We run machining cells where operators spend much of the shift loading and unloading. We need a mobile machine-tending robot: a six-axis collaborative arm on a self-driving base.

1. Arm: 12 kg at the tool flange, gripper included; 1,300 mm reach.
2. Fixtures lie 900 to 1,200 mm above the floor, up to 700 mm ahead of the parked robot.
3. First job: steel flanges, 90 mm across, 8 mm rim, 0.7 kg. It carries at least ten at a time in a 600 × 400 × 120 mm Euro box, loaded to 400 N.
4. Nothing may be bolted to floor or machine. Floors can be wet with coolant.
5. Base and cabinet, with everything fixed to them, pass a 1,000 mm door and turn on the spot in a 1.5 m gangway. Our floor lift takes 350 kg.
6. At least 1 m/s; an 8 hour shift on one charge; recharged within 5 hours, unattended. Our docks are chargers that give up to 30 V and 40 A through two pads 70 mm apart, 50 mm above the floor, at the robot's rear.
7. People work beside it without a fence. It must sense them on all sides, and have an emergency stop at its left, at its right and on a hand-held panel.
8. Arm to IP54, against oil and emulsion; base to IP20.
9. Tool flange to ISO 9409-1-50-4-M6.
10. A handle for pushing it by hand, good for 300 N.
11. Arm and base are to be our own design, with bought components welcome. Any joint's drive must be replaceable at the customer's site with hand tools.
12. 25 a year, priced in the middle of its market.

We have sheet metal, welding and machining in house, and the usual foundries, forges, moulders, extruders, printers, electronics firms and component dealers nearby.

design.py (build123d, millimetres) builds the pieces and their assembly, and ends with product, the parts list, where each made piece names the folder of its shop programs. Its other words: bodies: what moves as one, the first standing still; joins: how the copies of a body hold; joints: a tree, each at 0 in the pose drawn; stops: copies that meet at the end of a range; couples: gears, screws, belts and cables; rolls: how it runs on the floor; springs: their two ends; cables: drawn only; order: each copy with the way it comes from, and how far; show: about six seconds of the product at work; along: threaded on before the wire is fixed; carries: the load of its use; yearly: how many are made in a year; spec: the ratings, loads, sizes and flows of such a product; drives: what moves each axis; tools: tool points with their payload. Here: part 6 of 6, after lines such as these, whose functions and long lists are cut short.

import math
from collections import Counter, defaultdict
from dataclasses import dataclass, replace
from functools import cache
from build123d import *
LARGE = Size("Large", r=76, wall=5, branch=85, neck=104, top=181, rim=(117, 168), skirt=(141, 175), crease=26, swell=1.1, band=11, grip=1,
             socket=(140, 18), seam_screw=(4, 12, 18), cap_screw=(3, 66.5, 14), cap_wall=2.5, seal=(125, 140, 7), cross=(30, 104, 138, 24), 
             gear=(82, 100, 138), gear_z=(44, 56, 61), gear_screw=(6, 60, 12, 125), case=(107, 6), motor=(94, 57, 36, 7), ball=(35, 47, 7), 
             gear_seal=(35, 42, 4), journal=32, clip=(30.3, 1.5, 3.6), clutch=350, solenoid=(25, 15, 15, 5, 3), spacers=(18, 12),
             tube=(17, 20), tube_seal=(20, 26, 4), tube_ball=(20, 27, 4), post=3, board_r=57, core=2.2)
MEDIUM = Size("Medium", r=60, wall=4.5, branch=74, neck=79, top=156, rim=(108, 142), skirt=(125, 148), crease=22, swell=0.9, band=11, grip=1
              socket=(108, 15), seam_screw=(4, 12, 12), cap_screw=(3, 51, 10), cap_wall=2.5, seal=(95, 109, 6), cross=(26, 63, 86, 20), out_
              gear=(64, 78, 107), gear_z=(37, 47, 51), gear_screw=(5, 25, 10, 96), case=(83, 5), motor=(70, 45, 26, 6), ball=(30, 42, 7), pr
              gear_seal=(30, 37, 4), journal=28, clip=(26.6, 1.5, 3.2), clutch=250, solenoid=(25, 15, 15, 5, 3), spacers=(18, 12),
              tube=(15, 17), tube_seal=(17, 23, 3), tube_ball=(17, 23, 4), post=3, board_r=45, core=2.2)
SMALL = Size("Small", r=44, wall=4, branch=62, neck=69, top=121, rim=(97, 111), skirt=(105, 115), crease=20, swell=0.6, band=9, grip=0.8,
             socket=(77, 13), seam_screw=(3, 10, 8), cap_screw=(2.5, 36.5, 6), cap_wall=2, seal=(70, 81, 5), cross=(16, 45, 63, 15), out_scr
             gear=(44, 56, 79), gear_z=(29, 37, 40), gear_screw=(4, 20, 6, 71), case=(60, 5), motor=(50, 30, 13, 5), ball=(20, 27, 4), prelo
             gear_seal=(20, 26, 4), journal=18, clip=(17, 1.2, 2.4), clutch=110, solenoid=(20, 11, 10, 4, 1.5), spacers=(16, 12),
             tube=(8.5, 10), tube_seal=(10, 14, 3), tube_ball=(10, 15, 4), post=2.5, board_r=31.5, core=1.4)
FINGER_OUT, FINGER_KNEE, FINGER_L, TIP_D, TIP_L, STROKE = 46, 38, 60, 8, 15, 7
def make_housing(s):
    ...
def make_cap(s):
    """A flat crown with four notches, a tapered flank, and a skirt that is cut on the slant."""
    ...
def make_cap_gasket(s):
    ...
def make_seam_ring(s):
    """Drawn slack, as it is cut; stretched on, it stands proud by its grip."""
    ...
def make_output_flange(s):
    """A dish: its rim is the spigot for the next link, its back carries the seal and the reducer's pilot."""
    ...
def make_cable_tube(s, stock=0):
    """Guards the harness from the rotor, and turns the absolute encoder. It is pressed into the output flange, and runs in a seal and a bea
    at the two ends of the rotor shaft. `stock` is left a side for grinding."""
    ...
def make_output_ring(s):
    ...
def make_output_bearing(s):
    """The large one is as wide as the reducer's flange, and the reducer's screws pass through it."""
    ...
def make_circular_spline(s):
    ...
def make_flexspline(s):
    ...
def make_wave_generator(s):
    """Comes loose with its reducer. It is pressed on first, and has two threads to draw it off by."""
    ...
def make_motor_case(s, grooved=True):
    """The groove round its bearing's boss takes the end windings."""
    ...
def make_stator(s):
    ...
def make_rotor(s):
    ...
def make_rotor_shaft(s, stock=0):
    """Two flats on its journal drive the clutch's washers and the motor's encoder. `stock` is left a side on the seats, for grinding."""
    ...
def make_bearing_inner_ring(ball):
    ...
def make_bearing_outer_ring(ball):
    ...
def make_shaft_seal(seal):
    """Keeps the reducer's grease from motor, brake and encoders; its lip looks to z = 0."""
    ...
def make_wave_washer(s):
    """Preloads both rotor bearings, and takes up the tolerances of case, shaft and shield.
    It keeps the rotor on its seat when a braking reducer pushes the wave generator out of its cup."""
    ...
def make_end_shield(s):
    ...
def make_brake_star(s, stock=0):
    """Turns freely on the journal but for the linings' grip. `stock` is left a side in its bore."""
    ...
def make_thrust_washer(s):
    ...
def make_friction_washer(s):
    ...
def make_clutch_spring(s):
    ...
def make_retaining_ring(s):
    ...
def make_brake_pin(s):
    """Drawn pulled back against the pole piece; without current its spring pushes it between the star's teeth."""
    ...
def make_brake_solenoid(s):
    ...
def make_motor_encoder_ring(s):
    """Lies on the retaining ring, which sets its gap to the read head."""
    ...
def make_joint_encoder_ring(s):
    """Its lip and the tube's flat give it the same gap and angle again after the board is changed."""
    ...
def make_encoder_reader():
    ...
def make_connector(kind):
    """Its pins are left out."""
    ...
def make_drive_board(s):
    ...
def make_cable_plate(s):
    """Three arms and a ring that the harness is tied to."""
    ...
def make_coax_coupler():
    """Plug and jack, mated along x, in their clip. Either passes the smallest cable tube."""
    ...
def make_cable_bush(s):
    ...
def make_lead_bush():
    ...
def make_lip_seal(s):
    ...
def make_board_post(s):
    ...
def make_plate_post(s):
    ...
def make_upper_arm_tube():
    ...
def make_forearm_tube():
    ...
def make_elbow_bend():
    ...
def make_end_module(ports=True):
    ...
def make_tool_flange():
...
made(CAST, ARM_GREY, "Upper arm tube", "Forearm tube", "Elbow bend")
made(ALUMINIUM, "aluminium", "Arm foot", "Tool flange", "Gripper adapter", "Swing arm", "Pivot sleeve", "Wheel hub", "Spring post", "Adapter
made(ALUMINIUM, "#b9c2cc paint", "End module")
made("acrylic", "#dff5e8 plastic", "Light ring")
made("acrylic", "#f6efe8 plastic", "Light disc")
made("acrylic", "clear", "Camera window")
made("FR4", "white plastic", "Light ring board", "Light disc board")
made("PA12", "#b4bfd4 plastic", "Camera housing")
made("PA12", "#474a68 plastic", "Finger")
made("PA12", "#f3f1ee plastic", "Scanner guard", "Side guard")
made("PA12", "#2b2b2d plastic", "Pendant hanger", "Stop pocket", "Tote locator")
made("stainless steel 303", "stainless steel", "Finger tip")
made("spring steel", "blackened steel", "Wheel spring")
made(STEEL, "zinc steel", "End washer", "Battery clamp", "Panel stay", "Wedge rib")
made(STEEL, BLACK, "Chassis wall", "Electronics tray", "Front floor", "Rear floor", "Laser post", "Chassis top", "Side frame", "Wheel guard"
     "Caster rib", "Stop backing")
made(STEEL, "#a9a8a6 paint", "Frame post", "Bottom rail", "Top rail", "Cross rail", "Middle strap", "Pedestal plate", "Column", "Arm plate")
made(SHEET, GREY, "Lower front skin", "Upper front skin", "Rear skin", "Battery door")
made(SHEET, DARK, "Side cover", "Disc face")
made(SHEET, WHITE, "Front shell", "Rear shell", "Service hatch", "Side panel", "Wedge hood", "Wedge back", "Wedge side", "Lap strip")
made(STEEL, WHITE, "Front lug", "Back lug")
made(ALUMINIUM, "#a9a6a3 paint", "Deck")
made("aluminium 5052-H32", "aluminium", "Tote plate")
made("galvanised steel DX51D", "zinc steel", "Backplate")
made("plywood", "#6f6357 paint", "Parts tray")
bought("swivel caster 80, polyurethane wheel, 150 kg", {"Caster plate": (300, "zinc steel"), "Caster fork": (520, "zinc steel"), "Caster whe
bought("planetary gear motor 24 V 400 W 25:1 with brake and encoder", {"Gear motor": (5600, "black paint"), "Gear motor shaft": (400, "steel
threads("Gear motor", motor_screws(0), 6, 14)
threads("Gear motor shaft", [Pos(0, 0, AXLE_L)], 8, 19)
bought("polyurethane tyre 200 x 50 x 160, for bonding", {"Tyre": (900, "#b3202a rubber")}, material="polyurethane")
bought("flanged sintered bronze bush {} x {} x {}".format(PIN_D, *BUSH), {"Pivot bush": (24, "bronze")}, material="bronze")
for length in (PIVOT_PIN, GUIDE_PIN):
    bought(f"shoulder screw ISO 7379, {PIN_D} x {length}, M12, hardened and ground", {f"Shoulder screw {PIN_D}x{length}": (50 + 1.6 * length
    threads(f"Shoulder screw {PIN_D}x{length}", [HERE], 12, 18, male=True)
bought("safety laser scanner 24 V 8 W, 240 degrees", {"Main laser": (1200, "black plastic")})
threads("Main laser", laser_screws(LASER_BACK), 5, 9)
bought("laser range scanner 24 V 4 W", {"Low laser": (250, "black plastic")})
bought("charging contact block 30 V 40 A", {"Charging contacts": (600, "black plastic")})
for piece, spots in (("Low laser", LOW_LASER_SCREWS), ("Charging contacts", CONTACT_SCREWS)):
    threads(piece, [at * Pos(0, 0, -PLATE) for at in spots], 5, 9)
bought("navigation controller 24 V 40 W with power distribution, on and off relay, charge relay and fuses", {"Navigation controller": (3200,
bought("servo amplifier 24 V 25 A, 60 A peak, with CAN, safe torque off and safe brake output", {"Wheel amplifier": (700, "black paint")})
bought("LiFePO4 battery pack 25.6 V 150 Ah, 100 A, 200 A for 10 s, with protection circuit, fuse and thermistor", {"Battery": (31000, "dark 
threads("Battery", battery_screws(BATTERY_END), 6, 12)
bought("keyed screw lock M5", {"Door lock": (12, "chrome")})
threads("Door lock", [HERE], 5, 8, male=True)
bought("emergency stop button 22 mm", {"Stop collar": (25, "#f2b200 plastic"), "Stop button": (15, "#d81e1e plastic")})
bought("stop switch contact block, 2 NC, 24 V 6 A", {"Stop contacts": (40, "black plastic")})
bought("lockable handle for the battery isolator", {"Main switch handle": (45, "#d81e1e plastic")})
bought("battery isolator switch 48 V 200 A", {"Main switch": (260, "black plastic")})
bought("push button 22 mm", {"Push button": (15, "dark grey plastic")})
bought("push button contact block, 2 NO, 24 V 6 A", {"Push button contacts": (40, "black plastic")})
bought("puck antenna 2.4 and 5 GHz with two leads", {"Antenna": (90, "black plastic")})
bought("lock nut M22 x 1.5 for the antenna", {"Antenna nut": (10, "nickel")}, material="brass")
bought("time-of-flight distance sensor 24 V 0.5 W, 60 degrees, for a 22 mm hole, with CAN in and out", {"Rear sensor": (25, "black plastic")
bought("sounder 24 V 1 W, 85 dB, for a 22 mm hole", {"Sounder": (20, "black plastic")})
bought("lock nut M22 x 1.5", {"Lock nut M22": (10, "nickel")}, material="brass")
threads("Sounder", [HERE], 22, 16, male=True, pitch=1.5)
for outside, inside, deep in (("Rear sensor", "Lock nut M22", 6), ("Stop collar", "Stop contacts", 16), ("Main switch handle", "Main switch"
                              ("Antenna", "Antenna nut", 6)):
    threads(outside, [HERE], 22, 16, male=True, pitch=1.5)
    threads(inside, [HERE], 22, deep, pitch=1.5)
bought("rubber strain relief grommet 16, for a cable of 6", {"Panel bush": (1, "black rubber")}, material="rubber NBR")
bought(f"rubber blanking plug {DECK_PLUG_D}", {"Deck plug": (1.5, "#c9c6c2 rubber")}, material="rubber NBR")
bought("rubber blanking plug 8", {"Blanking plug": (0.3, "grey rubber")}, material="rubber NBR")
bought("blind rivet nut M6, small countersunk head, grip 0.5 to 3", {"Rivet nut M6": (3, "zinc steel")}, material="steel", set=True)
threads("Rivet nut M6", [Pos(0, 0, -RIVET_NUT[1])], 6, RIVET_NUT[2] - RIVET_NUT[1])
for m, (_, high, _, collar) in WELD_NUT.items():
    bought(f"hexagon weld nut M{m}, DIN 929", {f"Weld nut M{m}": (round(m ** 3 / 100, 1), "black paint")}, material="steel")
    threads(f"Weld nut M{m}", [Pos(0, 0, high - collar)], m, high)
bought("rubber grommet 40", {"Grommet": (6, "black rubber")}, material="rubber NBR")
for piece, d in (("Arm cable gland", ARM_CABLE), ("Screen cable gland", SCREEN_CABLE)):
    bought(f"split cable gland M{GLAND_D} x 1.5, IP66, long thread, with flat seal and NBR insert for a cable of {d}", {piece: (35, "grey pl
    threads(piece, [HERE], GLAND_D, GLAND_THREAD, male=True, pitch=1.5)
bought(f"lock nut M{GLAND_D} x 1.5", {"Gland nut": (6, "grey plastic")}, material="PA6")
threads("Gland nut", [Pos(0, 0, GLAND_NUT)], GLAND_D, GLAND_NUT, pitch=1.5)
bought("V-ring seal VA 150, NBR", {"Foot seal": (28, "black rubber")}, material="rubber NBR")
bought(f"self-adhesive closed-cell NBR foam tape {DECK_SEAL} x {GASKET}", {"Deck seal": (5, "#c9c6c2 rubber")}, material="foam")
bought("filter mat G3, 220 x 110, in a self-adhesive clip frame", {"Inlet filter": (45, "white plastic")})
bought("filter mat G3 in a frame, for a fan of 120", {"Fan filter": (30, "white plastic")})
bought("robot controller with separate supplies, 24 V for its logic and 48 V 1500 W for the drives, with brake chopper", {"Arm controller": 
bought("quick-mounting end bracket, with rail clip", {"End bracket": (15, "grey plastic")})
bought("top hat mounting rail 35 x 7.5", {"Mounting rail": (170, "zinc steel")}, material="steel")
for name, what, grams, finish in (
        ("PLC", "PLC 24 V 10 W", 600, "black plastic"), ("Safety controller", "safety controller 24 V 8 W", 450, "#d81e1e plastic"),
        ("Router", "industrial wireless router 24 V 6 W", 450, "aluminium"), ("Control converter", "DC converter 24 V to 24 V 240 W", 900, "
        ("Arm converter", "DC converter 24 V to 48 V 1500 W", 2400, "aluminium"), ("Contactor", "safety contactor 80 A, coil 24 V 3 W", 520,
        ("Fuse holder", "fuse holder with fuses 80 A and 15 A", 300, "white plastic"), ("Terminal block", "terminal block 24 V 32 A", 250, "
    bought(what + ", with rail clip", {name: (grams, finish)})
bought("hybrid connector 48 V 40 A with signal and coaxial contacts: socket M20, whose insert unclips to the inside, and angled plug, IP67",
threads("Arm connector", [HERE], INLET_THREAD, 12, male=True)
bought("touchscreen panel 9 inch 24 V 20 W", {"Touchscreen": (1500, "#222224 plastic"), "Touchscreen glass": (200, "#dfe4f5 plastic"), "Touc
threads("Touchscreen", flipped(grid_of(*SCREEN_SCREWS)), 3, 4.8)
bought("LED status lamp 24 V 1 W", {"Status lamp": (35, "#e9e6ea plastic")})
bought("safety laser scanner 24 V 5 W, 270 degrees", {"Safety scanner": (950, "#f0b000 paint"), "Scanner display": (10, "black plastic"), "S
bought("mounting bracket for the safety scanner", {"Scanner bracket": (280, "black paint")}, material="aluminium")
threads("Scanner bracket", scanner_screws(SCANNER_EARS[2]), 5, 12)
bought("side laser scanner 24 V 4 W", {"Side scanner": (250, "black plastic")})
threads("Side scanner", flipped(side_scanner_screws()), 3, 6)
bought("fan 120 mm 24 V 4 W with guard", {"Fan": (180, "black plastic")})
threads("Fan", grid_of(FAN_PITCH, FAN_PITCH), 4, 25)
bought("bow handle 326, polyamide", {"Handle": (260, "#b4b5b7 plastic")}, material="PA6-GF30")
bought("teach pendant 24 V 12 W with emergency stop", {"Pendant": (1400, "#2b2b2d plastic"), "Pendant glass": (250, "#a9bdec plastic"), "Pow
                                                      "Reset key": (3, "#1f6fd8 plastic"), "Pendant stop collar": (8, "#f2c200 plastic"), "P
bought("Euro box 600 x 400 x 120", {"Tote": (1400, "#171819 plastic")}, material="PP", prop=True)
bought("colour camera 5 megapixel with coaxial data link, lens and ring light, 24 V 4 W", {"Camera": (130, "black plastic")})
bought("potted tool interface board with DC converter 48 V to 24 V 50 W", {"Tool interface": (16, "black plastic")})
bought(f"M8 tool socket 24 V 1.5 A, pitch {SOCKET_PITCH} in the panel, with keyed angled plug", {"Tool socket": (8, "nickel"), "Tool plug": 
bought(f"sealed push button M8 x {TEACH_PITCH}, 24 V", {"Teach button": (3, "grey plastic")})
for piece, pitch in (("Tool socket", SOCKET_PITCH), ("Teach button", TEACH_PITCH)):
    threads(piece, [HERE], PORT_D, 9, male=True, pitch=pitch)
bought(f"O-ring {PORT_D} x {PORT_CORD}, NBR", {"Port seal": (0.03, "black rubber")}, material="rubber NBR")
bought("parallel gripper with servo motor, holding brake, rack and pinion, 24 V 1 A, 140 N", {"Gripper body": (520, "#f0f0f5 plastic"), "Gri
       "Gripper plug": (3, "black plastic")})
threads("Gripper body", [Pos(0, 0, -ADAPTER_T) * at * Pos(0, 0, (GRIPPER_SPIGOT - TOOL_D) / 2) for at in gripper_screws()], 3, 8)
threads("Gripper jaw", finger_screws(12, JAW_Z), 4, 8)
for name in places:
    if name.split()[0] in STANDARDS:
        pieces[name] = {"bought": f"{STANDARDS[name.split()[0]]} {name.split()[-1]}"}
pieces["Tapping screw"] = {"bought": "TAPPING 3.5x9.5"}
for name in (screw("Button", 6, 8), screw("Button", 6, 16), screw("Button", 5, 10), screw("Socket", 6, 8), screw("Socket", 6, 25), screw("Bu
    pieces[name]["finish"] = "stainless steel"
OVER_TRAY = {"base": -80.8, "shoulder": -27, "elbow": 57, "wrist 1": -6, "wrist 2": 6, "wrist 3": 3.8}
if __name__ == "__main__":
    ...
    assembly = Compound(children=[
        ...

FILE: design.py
        *[at * make_reset_key() for at in places["Reset key"]],  # Reset key
        *[at * make_tote_plate() for at in places["Tote plate"]],  # Tote plate
        *[at * make_socket_screw(6, 8) for at in places["Socket screw M6x8"]],  # Socket screw M6x8
        *[at * make_tote_locator() for at in places["Tote locator"]],  # Tote locator
        *[at * make_socket_screw(4, 14) for at in places["Socket screw M4x14"]],  # Socket screw M4x14
        *[at * make_tote() for at in places["Tote"]],  # Tote
        *[at * make_parts_tray() for at in places["Parts tray"]],  # Parts tray
        *[at * make_motor_case(LARGE) for at in places["Large motor case"]],  # Large motor case
        *[at * make_stator(LARGE) for at in places["Large stator"]],  # Large stator
        *[at * make_rotor_shaft(LARGE) for at in places["Large rotor shaft"]],  # Large rotor shaft
        *[at * make_rotor(LARGE) for at in places["Large rotor"]],  # Large rotor
        *[at * make_shaft_seal(LARGE.tube_seal) for at in places["Large tube seal"]],  # Large tube seal
        *[at * make_bearing_inner_ring(LARGE.ball) for at in places["Large bearing inner ring"]],  # Large bearing inner ring
        *[at * make_bearing_outer_ring(LARGE.ball) for at in places["Large bearing outer ring"]],  # Large bearing outer ring
        *[at * make_wave_washer(LARGE) for at in places["Large wave washer"]],  # Large wave washer
        *[at * make_end_shield(LARGE) for at in places["Large end shield"]],  # Large end shield
        *[at * make_board_post(LARGE) for at in places["Large board post"]],  # Large board post
        *[at * make_shaft_seal(LARGE.gear_seal) for at in places["Large gear seal"]],  # Large gear seal
        *[at * make_wave_generator(LARGE) for at in places["Large wave generator"]],  # Large wave generator
        *[at * make_flexspline(LARGE) for at in places["Large flexspline"]],  # Large flexspline
        *[at * make_circular_spline(LARGE) for at in places["Large circular spline"]],  # Large circular spline
        *[at * make_output_bearing(LARGE) for at in places["Large output bearing"]],  # Large output bearing
        *[at * make_output_ring(LARGE) for at in places["Large output ring"]],  # Large output ring
        *[at * make_thrust_washer(LARGE) for at in places["Large thrust washer"]],  # Large thrust washer
        *[at * make_friction_washer(LARGE) for at in places["Large friction washer"]],  # Large friction washer
        *[at * make_brake_star(LARGE) for at in places["Large brake star"]],  # Large brake star
        *[at * make_clutch_spring(LARGE) for at in places["Large clutch spring"]],  # Large clutch spring
        *[at * make_retaining_ring(LARGE) for at in places["Large retaining ring"]],  # Large retaining ring
        *[at * make_motor_encoder_ring(LARGE) for at in places["Large motor encoder ring"]],  # Large motor encoder ring
        *[at * make_set_screw(2, 5) for at in places["Set screw M2x5"]],  # Set screw M2x5
        *[at * make_brake_solenoid(LARGE) for at in places["Large brake solenoid"]],  # Large brake solenoid
        *[at * make_brake_pin(LARGE) for at in places["Large brake pin"]],  # Large brake pin
        *[at * make_lead_bush() for at in places["Lead bush"]],  # Lead bush
        *[at * make_socket_screw(3, 6) for at in places["Socket screw M3x6"]],  # Socket screw M3x6
        *[at * make_housing(LARGE) for at in places["Large housing"]],  # Large housing
        *[at * make_socket_screw(6, 60) for at in places["Socket screw M6x60"]],  # Socket screw M6x60
        *[at * make_lip_seal(LARGE) for at in places["Large lip seal"]],  # Large lip seal
        *[at * make_output_flange(LARGE) for at in places["Large output flange"]],  # Large output flange
        *[at * make_cable_tube(LARGE) for at in places["Large cable tube"]],  # Large cable tube
        *[at * make_cable_bush(LARGE) for at in places["Large cable bush"]],  # Large cable bush
        *[at * make_dowel(2.5, 8) for at in places["Dowel 2.5x8"]],  # Dowel 2.5x8
        *[at * make_socket_screw(10, 25) for at in places["Socket screw M10x25"]],  # Socket screw M10x25
        *[at * make_bearing_inner_ring(LARGE.tube_ball) for at in places["Large tube bearing inner ring"]],  # Large tube bearing inner ring
        *[at * make_bearing_outer_ring(LARGE.tube_ball) for at in places["Large tube bearing outer ring"]],  # Large tube bearing outer ring
        *[at * make_drive_board(LARGE) for at in places["Large drive board"]],  # Large drive board
        *[at * make_encoder_reader() for at in places["Encoder reader"]],  # Encoder reader
        *[at * make_connector("Motor connector") for at in places["Motor connector"]],  # Motor connector
        *[at * make_connector("Power connector") for at in places["Power connector"]],  # Power connector
        *[at * make_connector("Bus connector") for at in places["Bus connector"]],  # Bus connector
        *[at * make_connector("Brake connector") for at in places["Brake connector"]],  # Brake connector
        *[at * make_joint_encoder_ring(LARGE) for at in places["Large joint encoder ring"]],  # Large joint encoder ring
        *[at * make_plate_post(LARGE) for at in places["Large plate post"]],  # Large plate post
        *[at * make_cable_plate(LARGE) for at in places["Large cable plate"]],  # Large cable plate
        *[at * make_coax_coupler() for at in places["Coax coupler"]],  # Coax coupler
        *[at * make_cap_gasket(LARGE) for at in places["Large cap gasket"]],  # Large cap gasket
        *[at * make_cap(LARGE) for at in places["Large cap"]],  # Large cap
        *[at * make_socket_screw(3, 20) for at in places["Socket screw M3x20"]],  # Socket screw M3x20
        *[at * make_socket_screw(3, 50) for at in places["Socket screw M3x50"]],  # Socket screw M3x50
        *[at * make_countersunk_screw(4, 12) for at in places["Countersunk screw M4x12"]],  # Countersunk screw M4x12
        *[at * make_seam_ring(LARGE) for at in places["Large seam ring"]],  # Large seam ring
        *[at * make_upper_arm_tube() for at in places["Upper arm tube"]],  # Upper arm tube
        *[at * make_motor_case(MEDIUM) for at in places["Medium motor case"]],  # Medium motor case
        *[at * make_stator(MEDIUM) for at in places["Medium stator"]],  # Medium stator
        *[at * make_rotor_shaft(MEDIUM) for at in places["Medium rotor shaft"]],  # Medium rotor shaft
        *[at * make_rotor(MEDIUM) for at in places["Medium rotor"]],  # Medium rotor
        *[at * make_shaft_seal(MEDIUM.tube_seal) for at in places["Medium tube seal"]],  # Medium tube seal
        *[at * make_bearing_inner_ring(MEDIUM.ball) for at in places["Medium bearing inner ring"]],  # Medium bearing inner ring
        *[at * make_bearing_outer_ring(MEDIUM.ball) for at in places["Medium bearing outer ring"]],  # Medium bearing outer ring
        *[at * make_wave_washer(MEDIUM) for at in places["Medium wave washer"]],  # Medium wave washer
        *[at * make_end_shield(MEDIUM) for at in places["Medium end shield"]],  # Medium end shield
        *[at * make_board_post(MEDIUM) for at in places["Medium board post"]],  # Medium board post
        *[at * make_shaft_seal(MEDIUM.gear_seal) for at in places["Medium gear seal"]],  # Medium gear seal
        *[at * make_wave_generator(MEDIUM) for at in places["Medium wave generator"]],  # Medium wave generator
        *[at * make_flexspline(MEDIUM) for at in places["Medium flexspline"]],  # Medium flexspline
        *[at * make_circular_spline(MEDIUM) for at in places["Medium circular spline"]],  # Medium circular spline
        *[at * make_output_bearing(MEDIUM) for at in places["Medium output bearing"]],  # Medium output bearing
        *[at * make_output_ring(MEDIUM) for at in places["Medium output ring"]],  # Medium output ring
        *[at * make_thrust_washer(MEDIUM) for at in places["Medium thrust washer"]],  # Medium thrust washer
        *[at * make_friction_washer(MEDIUM) for at in places["Medium friction washer"]],  # Medium friction washer
        *[at * make_brake_star(MEDIUM) for at in places["Medium brake star"]],  # Medium brake star
        *[at * make_clutch_spring(MEDIUM) for at in places["Medium clutch spring"]],  # Medium clutch spring
        *[at * make_retaining_ring(MEDIUM) for at in places["Medium retaining ring"]],  # Medium retaining ring
        *[at * make_motor_encoder_ring(MEDIUM) for at in places["Medium motor encoder ring"]],  # Medium motor encoder ring
        *[at * make_brake_solenoid(MEDIUM) for at in places["Medium brake solenoid"]],  # Medium brake solenoid
        *[at * make_brake_pin(MEDIUM) for at in places["Medium brake pin"]],  # Medium brake pin
        *[at * make_housing(MEDIUM) for at in places["Medium housing"]],  # Medium housing
        *[at * make_socket_screw(5, 25) for at in places["Socket screw M5x25"]],  # Socket screw M5x25
        *[at * make_lip_seal(MEDIUM) for at in places["Medium lip seal"]],  # Medium lip seal
        *[at * make_output_flange(MEDIUM) for at in places["Medium output flange"]],  # Medium output flange
        *[at * make_cable_tube(MEDIUM) for at in places["Medium cable tube"]],  # Medium cable tube
        *[at * make_cable_bush(MEDIUM) for at in places["Medium cable bush"]],  # Medium cable bush
        *[at * make_bearing_inner_ring(MEDIUM.tube_ball) for at in places["Medium tube bearing inner ring"]],  # Medium tube bearing inner ring
        *[at * make_bearing_outer_ring(MEDIUM.tube_ball) for at in places["Medium tube bearing outer ring"]],  # Medium tube bearing outer ring
        *[at * make_drive_board(MEDIUM) for at in places["Medium drive board"]],  # Medium drive board
        *[at * make_connector("Wrist connector") for at in places["Wrist connector"]],  # Wrist connector
        *[at * make_joint_encoder_ring(MEDIUM) for at in places["Medium joint encoder ring"]],  # Medium joint encoder ring
        *[at * make_plate_post(MEDIUM) for at in places["Medium plate post"]],  # Medium plate post
        *[at * make_cable_plate(MEDIUM) for at in places["Medium cable plate"]],  # Medium cable plate
        *[at * make_cap_gasket(MEDIUM) for at in places["Medium cap gasket"]],  # Medium cap gasket
        *[at * make_cap(MEDIUM) for at in places["Medium cap"]],  # Medium cap
        *[at * make_socket_screw(3, 40) for at in places["Socket screw M3x40"]],  # Socket screw M3x40
        *[at * make_seam_ring(MEDIUM) for at in places["Medium seam ring"]],  # Medium seam ring
        *[at * make_elbow_bend() for at in places["Elbow bend"]],  # Elbow bend
        *[at * make_forearm_tube() for at in places["Forearm tube"]],  # Forearm tube
        *[at * make_countersunk_screw(3, 10) for at in places["Countersunk screw M3x10"]],  # Countersunk screw M3x10
        *[at * make_seam_ring(SMALL) for at in places["Small seam ring"]],  # Small seam ring
        *[at * make_motor_case(SMALL) for at in places["Small motor case"]],  # Small motor case
        *[at * make_stator(SMALL) for at in places["Small stator"]],  # Small stator
        *[at * make_rotor_shaft(SMALL) for at in places["Small rotor shaft"]],  # Small rotor shaft
        *[at * make_rotor(SMALL) for at in places["Small rotor"]],  # Small rotor
        *[at * make_shaft_seal(SMALL.tube_seal) for at in places["Small tube seal"]],  # Small tube seal
        *[at * make_bearing_inner_ring(SMALL.ball) for at in places["Small bearing inner ring"]],  # Small bearing inner ring
        *[at * make_bearing_outer_ring(SMALL.ball) for at in places["Small bearing outer ring"]],  # Small bearing outer ring
        *[at * make_wave_washer(SMALL) for at in places["Small wave washer"]],  # Small wave washer
        *[at * make_end_shield(SMALL) for at in places["Small end shield"]],  # Small end shield
        *[at * make_board_post(SMALL) for at in places["Small board post"]],  # Small board post
        *[at * make_shaft_seal(SMALL.gear_seal) for at in places["Small gear seal"]],  # Small gear seal
        *[at * make_wave_generator(SMALL) for at in places["Small wave generator"]],  # Small wave generator
        *[at * make_flexspline(SMALL) for at in places["Small flexspline"]],  # Small flexspline
        *[at * make_circular_spline(SMALL) for at in places["Small circular spline"]],  # Small circular spline
        *[at * make_output_bearing(SMALL) for at in places["Small output bearing"]],  # Small output bearing
        *[at * make_output_ring(SMALL) for at in places["Small output ring"]],  # Small output ring
        *[at * make_thrust_washer(SMALL) for at in places["Small thrust washer"]],  # Small thrust washer
        *[at * make_friction_washer(SMALL) for at in places["Small friction washer"]],  # Small friction washer
        *[at * make_brake_star(SMALL) for at in places["Small brake star"]],  # Small brake star
        *[at * make_clutch_spring(SMALL) for at in places["Small clutch spring"]],  # Small clutch spring
        *[at * make_retaining_ring(SMALL) for at in places["Small retaining ring"]],  # Small retaining ring
        *[at * make_motor_encoder_ring(SMALL) for at in places["Small motor encoder ring"]],  # Small motor encoder ring
        *[at * make_brake_solenoid(SMALL) for at in places["Small brake solenoid"]],  # Small brake solenoid
        *[at * make_brake_pin(SMALL) for at in places["Small brake pin"]],  # Small brake pin
        *[at * make_socket_screw(2.5, 6) for at in places["Socket screw M2.5x6"]],  # Socket screw M2.5x6
        *[at * make_housing(SMALL) for at in places["Small housing"]],  # Small housing
        *[at * make_socket_screw(4, 20) for at in places["Socket screw M4x20"]],  # Socket screw M4x20
        *[at * make_lip_seal(SMALL) for at in places["Small lip seal"]],  # Small lip seal
        *[at * make_output_flange(SMALL) for at in places["Small output flange"]],  # Small output flange
        *[at * make_cable_tube(SMALL) for at in places["Small cable tube"]],  # Small cable tube
        *[at * make_cable_bush(SMALL) for at in places["Small cable bush"]],  # Small cable bush
        *[at * make_bearing_inner_ring(SMALL.tube_ball) for at in places["Small tube bearing inner ring"]],  # Small tube bearing inner ring
        *[at * make_bearing_outer_ring(SMALL.tube_ball) for at in places["Small tube bearing outer ring"]],  # Small tube bearing outer ring
        *[at * make_drive_board(SMALL) for at in places["Small drive board"]],  # Small drive board
        *[at * make_joint_encoder_ring(SMALL) for at in places["Small joint encoder ring"]],  # Small joint encoder ring
        *[at * make_plate_post(SMALL) for at in places["Small plate post"]],  # Small plate post
        *[at * make_cable_plate(SMALL) for at in places["Small cable plate"]],  # Small cable plate
        *[at * make_cap_gasket(SMALL) for at in places["Small cap gasket"]],  # Small cap gasket
        *[at * make_cap(SMALL) for at in places["Small cap"]],  # Small cap
        *[at * make_socket_screw(2.5, 16) for at in places["Socket screw M2.5x16"]],  # Socket screw M2.5x16
        *[at * make_socket_screw(2.5, 25) for at in places["Socket screw M2.5x25"]],  # Socket screw M2.5x25
        *[at * make_end_module() for at in places["End module"]],  # End module
        *[at * make_light_ring_board() for at in places["Light ring board"]],  # Light ring board
        *[at * make_light_ring() for at in places["Light ring"]],  # Light ring
        *[at * make_tool_flange() for at in places["Tool flange"]],  # Tool flange

        *[at * make_tool_interface() for at in places["Tool interface"]],  # Tool interface
        *[at * make_camera_housing() for at in places["Camera housing"]],  # Camera housing
        *[at * make_blanking_plug() for at in places["Blanking plug"]],  # Blanking plug
        *[at * make_camera() for at in places["Camera"]],  # Camera
        *[at * make_camera_window() for at in places["Camera window"]],  # Camera window
        *[at * make_tool_socket() for at in places["Tool socket"]],  # Tool socket
        *[at * make_tool_plug() for at in places["Tool plug"]],  # Tool plug
        *[at * make_port_seal() for at in places["Port seal"]],  # Port seal
        *[at * make_teach_button() for at in places["Teach button"]],  # Teach button
        *[at * make_dowel(6, 10) for at in places["Dowel 6x10"]],  # Dowel 6x10
        *[at * make_gripper_adapter() for at in places["Gripper adapter"]],  # Gripper adapter
        *[at * make_gripper_body() for at in places["Gripper body"]],  # Gripper body
        *[at * make_gripper_guide() for at in places["Gripper guide"]],  # Gripper guide
        *[at * make_gripper_jaw() for at in places["Gripper jaw"]],  # Gripper jaw
        *[at * make_gripper_plug() for at in places["Gripper plug"]],  # Gripper plug
        *[at * make_finger() for at in places["Finger"]],  # Finger
        *[at * make_washer() for at in places["Washer M4"]],  # Washer M4
        *[at * make_finger_tip() for at in places["Finger tip"]],  # Finger tip
        *[at * make_button_screw(3, 25) for at in places["Button screw M3x25"]],  # Button screw M3x25
    ])

product = {
    "name": "Mobile manipulator for machine tending",
    "yearly": 25,
    "pieces": pieces,
    "bodies": dict(bodies),
    "joins": joins,
    "joints": joints,
    "couples": couples,
    "drives": drives,
    "stops": stops,
    "springs": springs,
    "rolls": {"along": [0, -1, 0], "wheels": wheels},
    "tools": [{"on": tool_flange, "at": point(FLANGE, 0, 0, 0), "payload_kg": 12}],  # the arm's rating; the small gripper that is fitted takes parts of about 0.7 kg
    "carries": [{"on": ["Tote plate-1"], "newtons": 400}],
    "cables": cables,
    "order": robot.steps,
    "show": [
        {"move": {"roll": 300, "jaw 1": STROKE}, "seconds": 1},
        {"move": {"shoulder": 16, "elbow": -14, "wrist 1": 22, "wrist 2": 6, "wrist 3": 60}, "seconds": 0.8},
        {"move": {"jaw 1": 0}, "seconds": 0.3},
        {"move": {"shoulder": -22, "elbow": 0, "wrist 1": 10, "wrist 2": 40, "wrist 3": 0}, "seconds": 0.8},
        {"move": OVER_TRAY, "seconds": 2.6},
        {"move": {"shoulder": -3.4, "elbow": 62.3, "wrist 1": -35}, "seconds": 0.6},
        {"move": {"jaw 1": STROKE}, "seconds": 0.3},
        {"move": OVER_TRAY, "seconds": 0.5},
        {"move": {"base": 0, "shoulder": 0, "elbow": 0, "wrist 1": 0, "wrist 2": 0, "wrist 3": 0, "jaw 1": 0}, "seconds": 2.6}],
    "spec": {
        "grams": 275000,  # an estimate: base 148 kg, arm 33, its controller 14, frame, panels and electrics 80
        "volts": 24, "watts": 420, "run_hours": 8,  # 160 W of standing loads, and 260 W for the arm at light duty or for driving; 8 h take 88 % of the pack's 3840 Wh
        "ip": 20,  # the base's, which is open below and at its laser slot; the arm is sealed to IP54
        "mates": [[tool_flange, "PCD 50"]],
        "loads": [{"on": "Handle-1", "newtons": 300, "way": [0, -1, 0]}]},
}
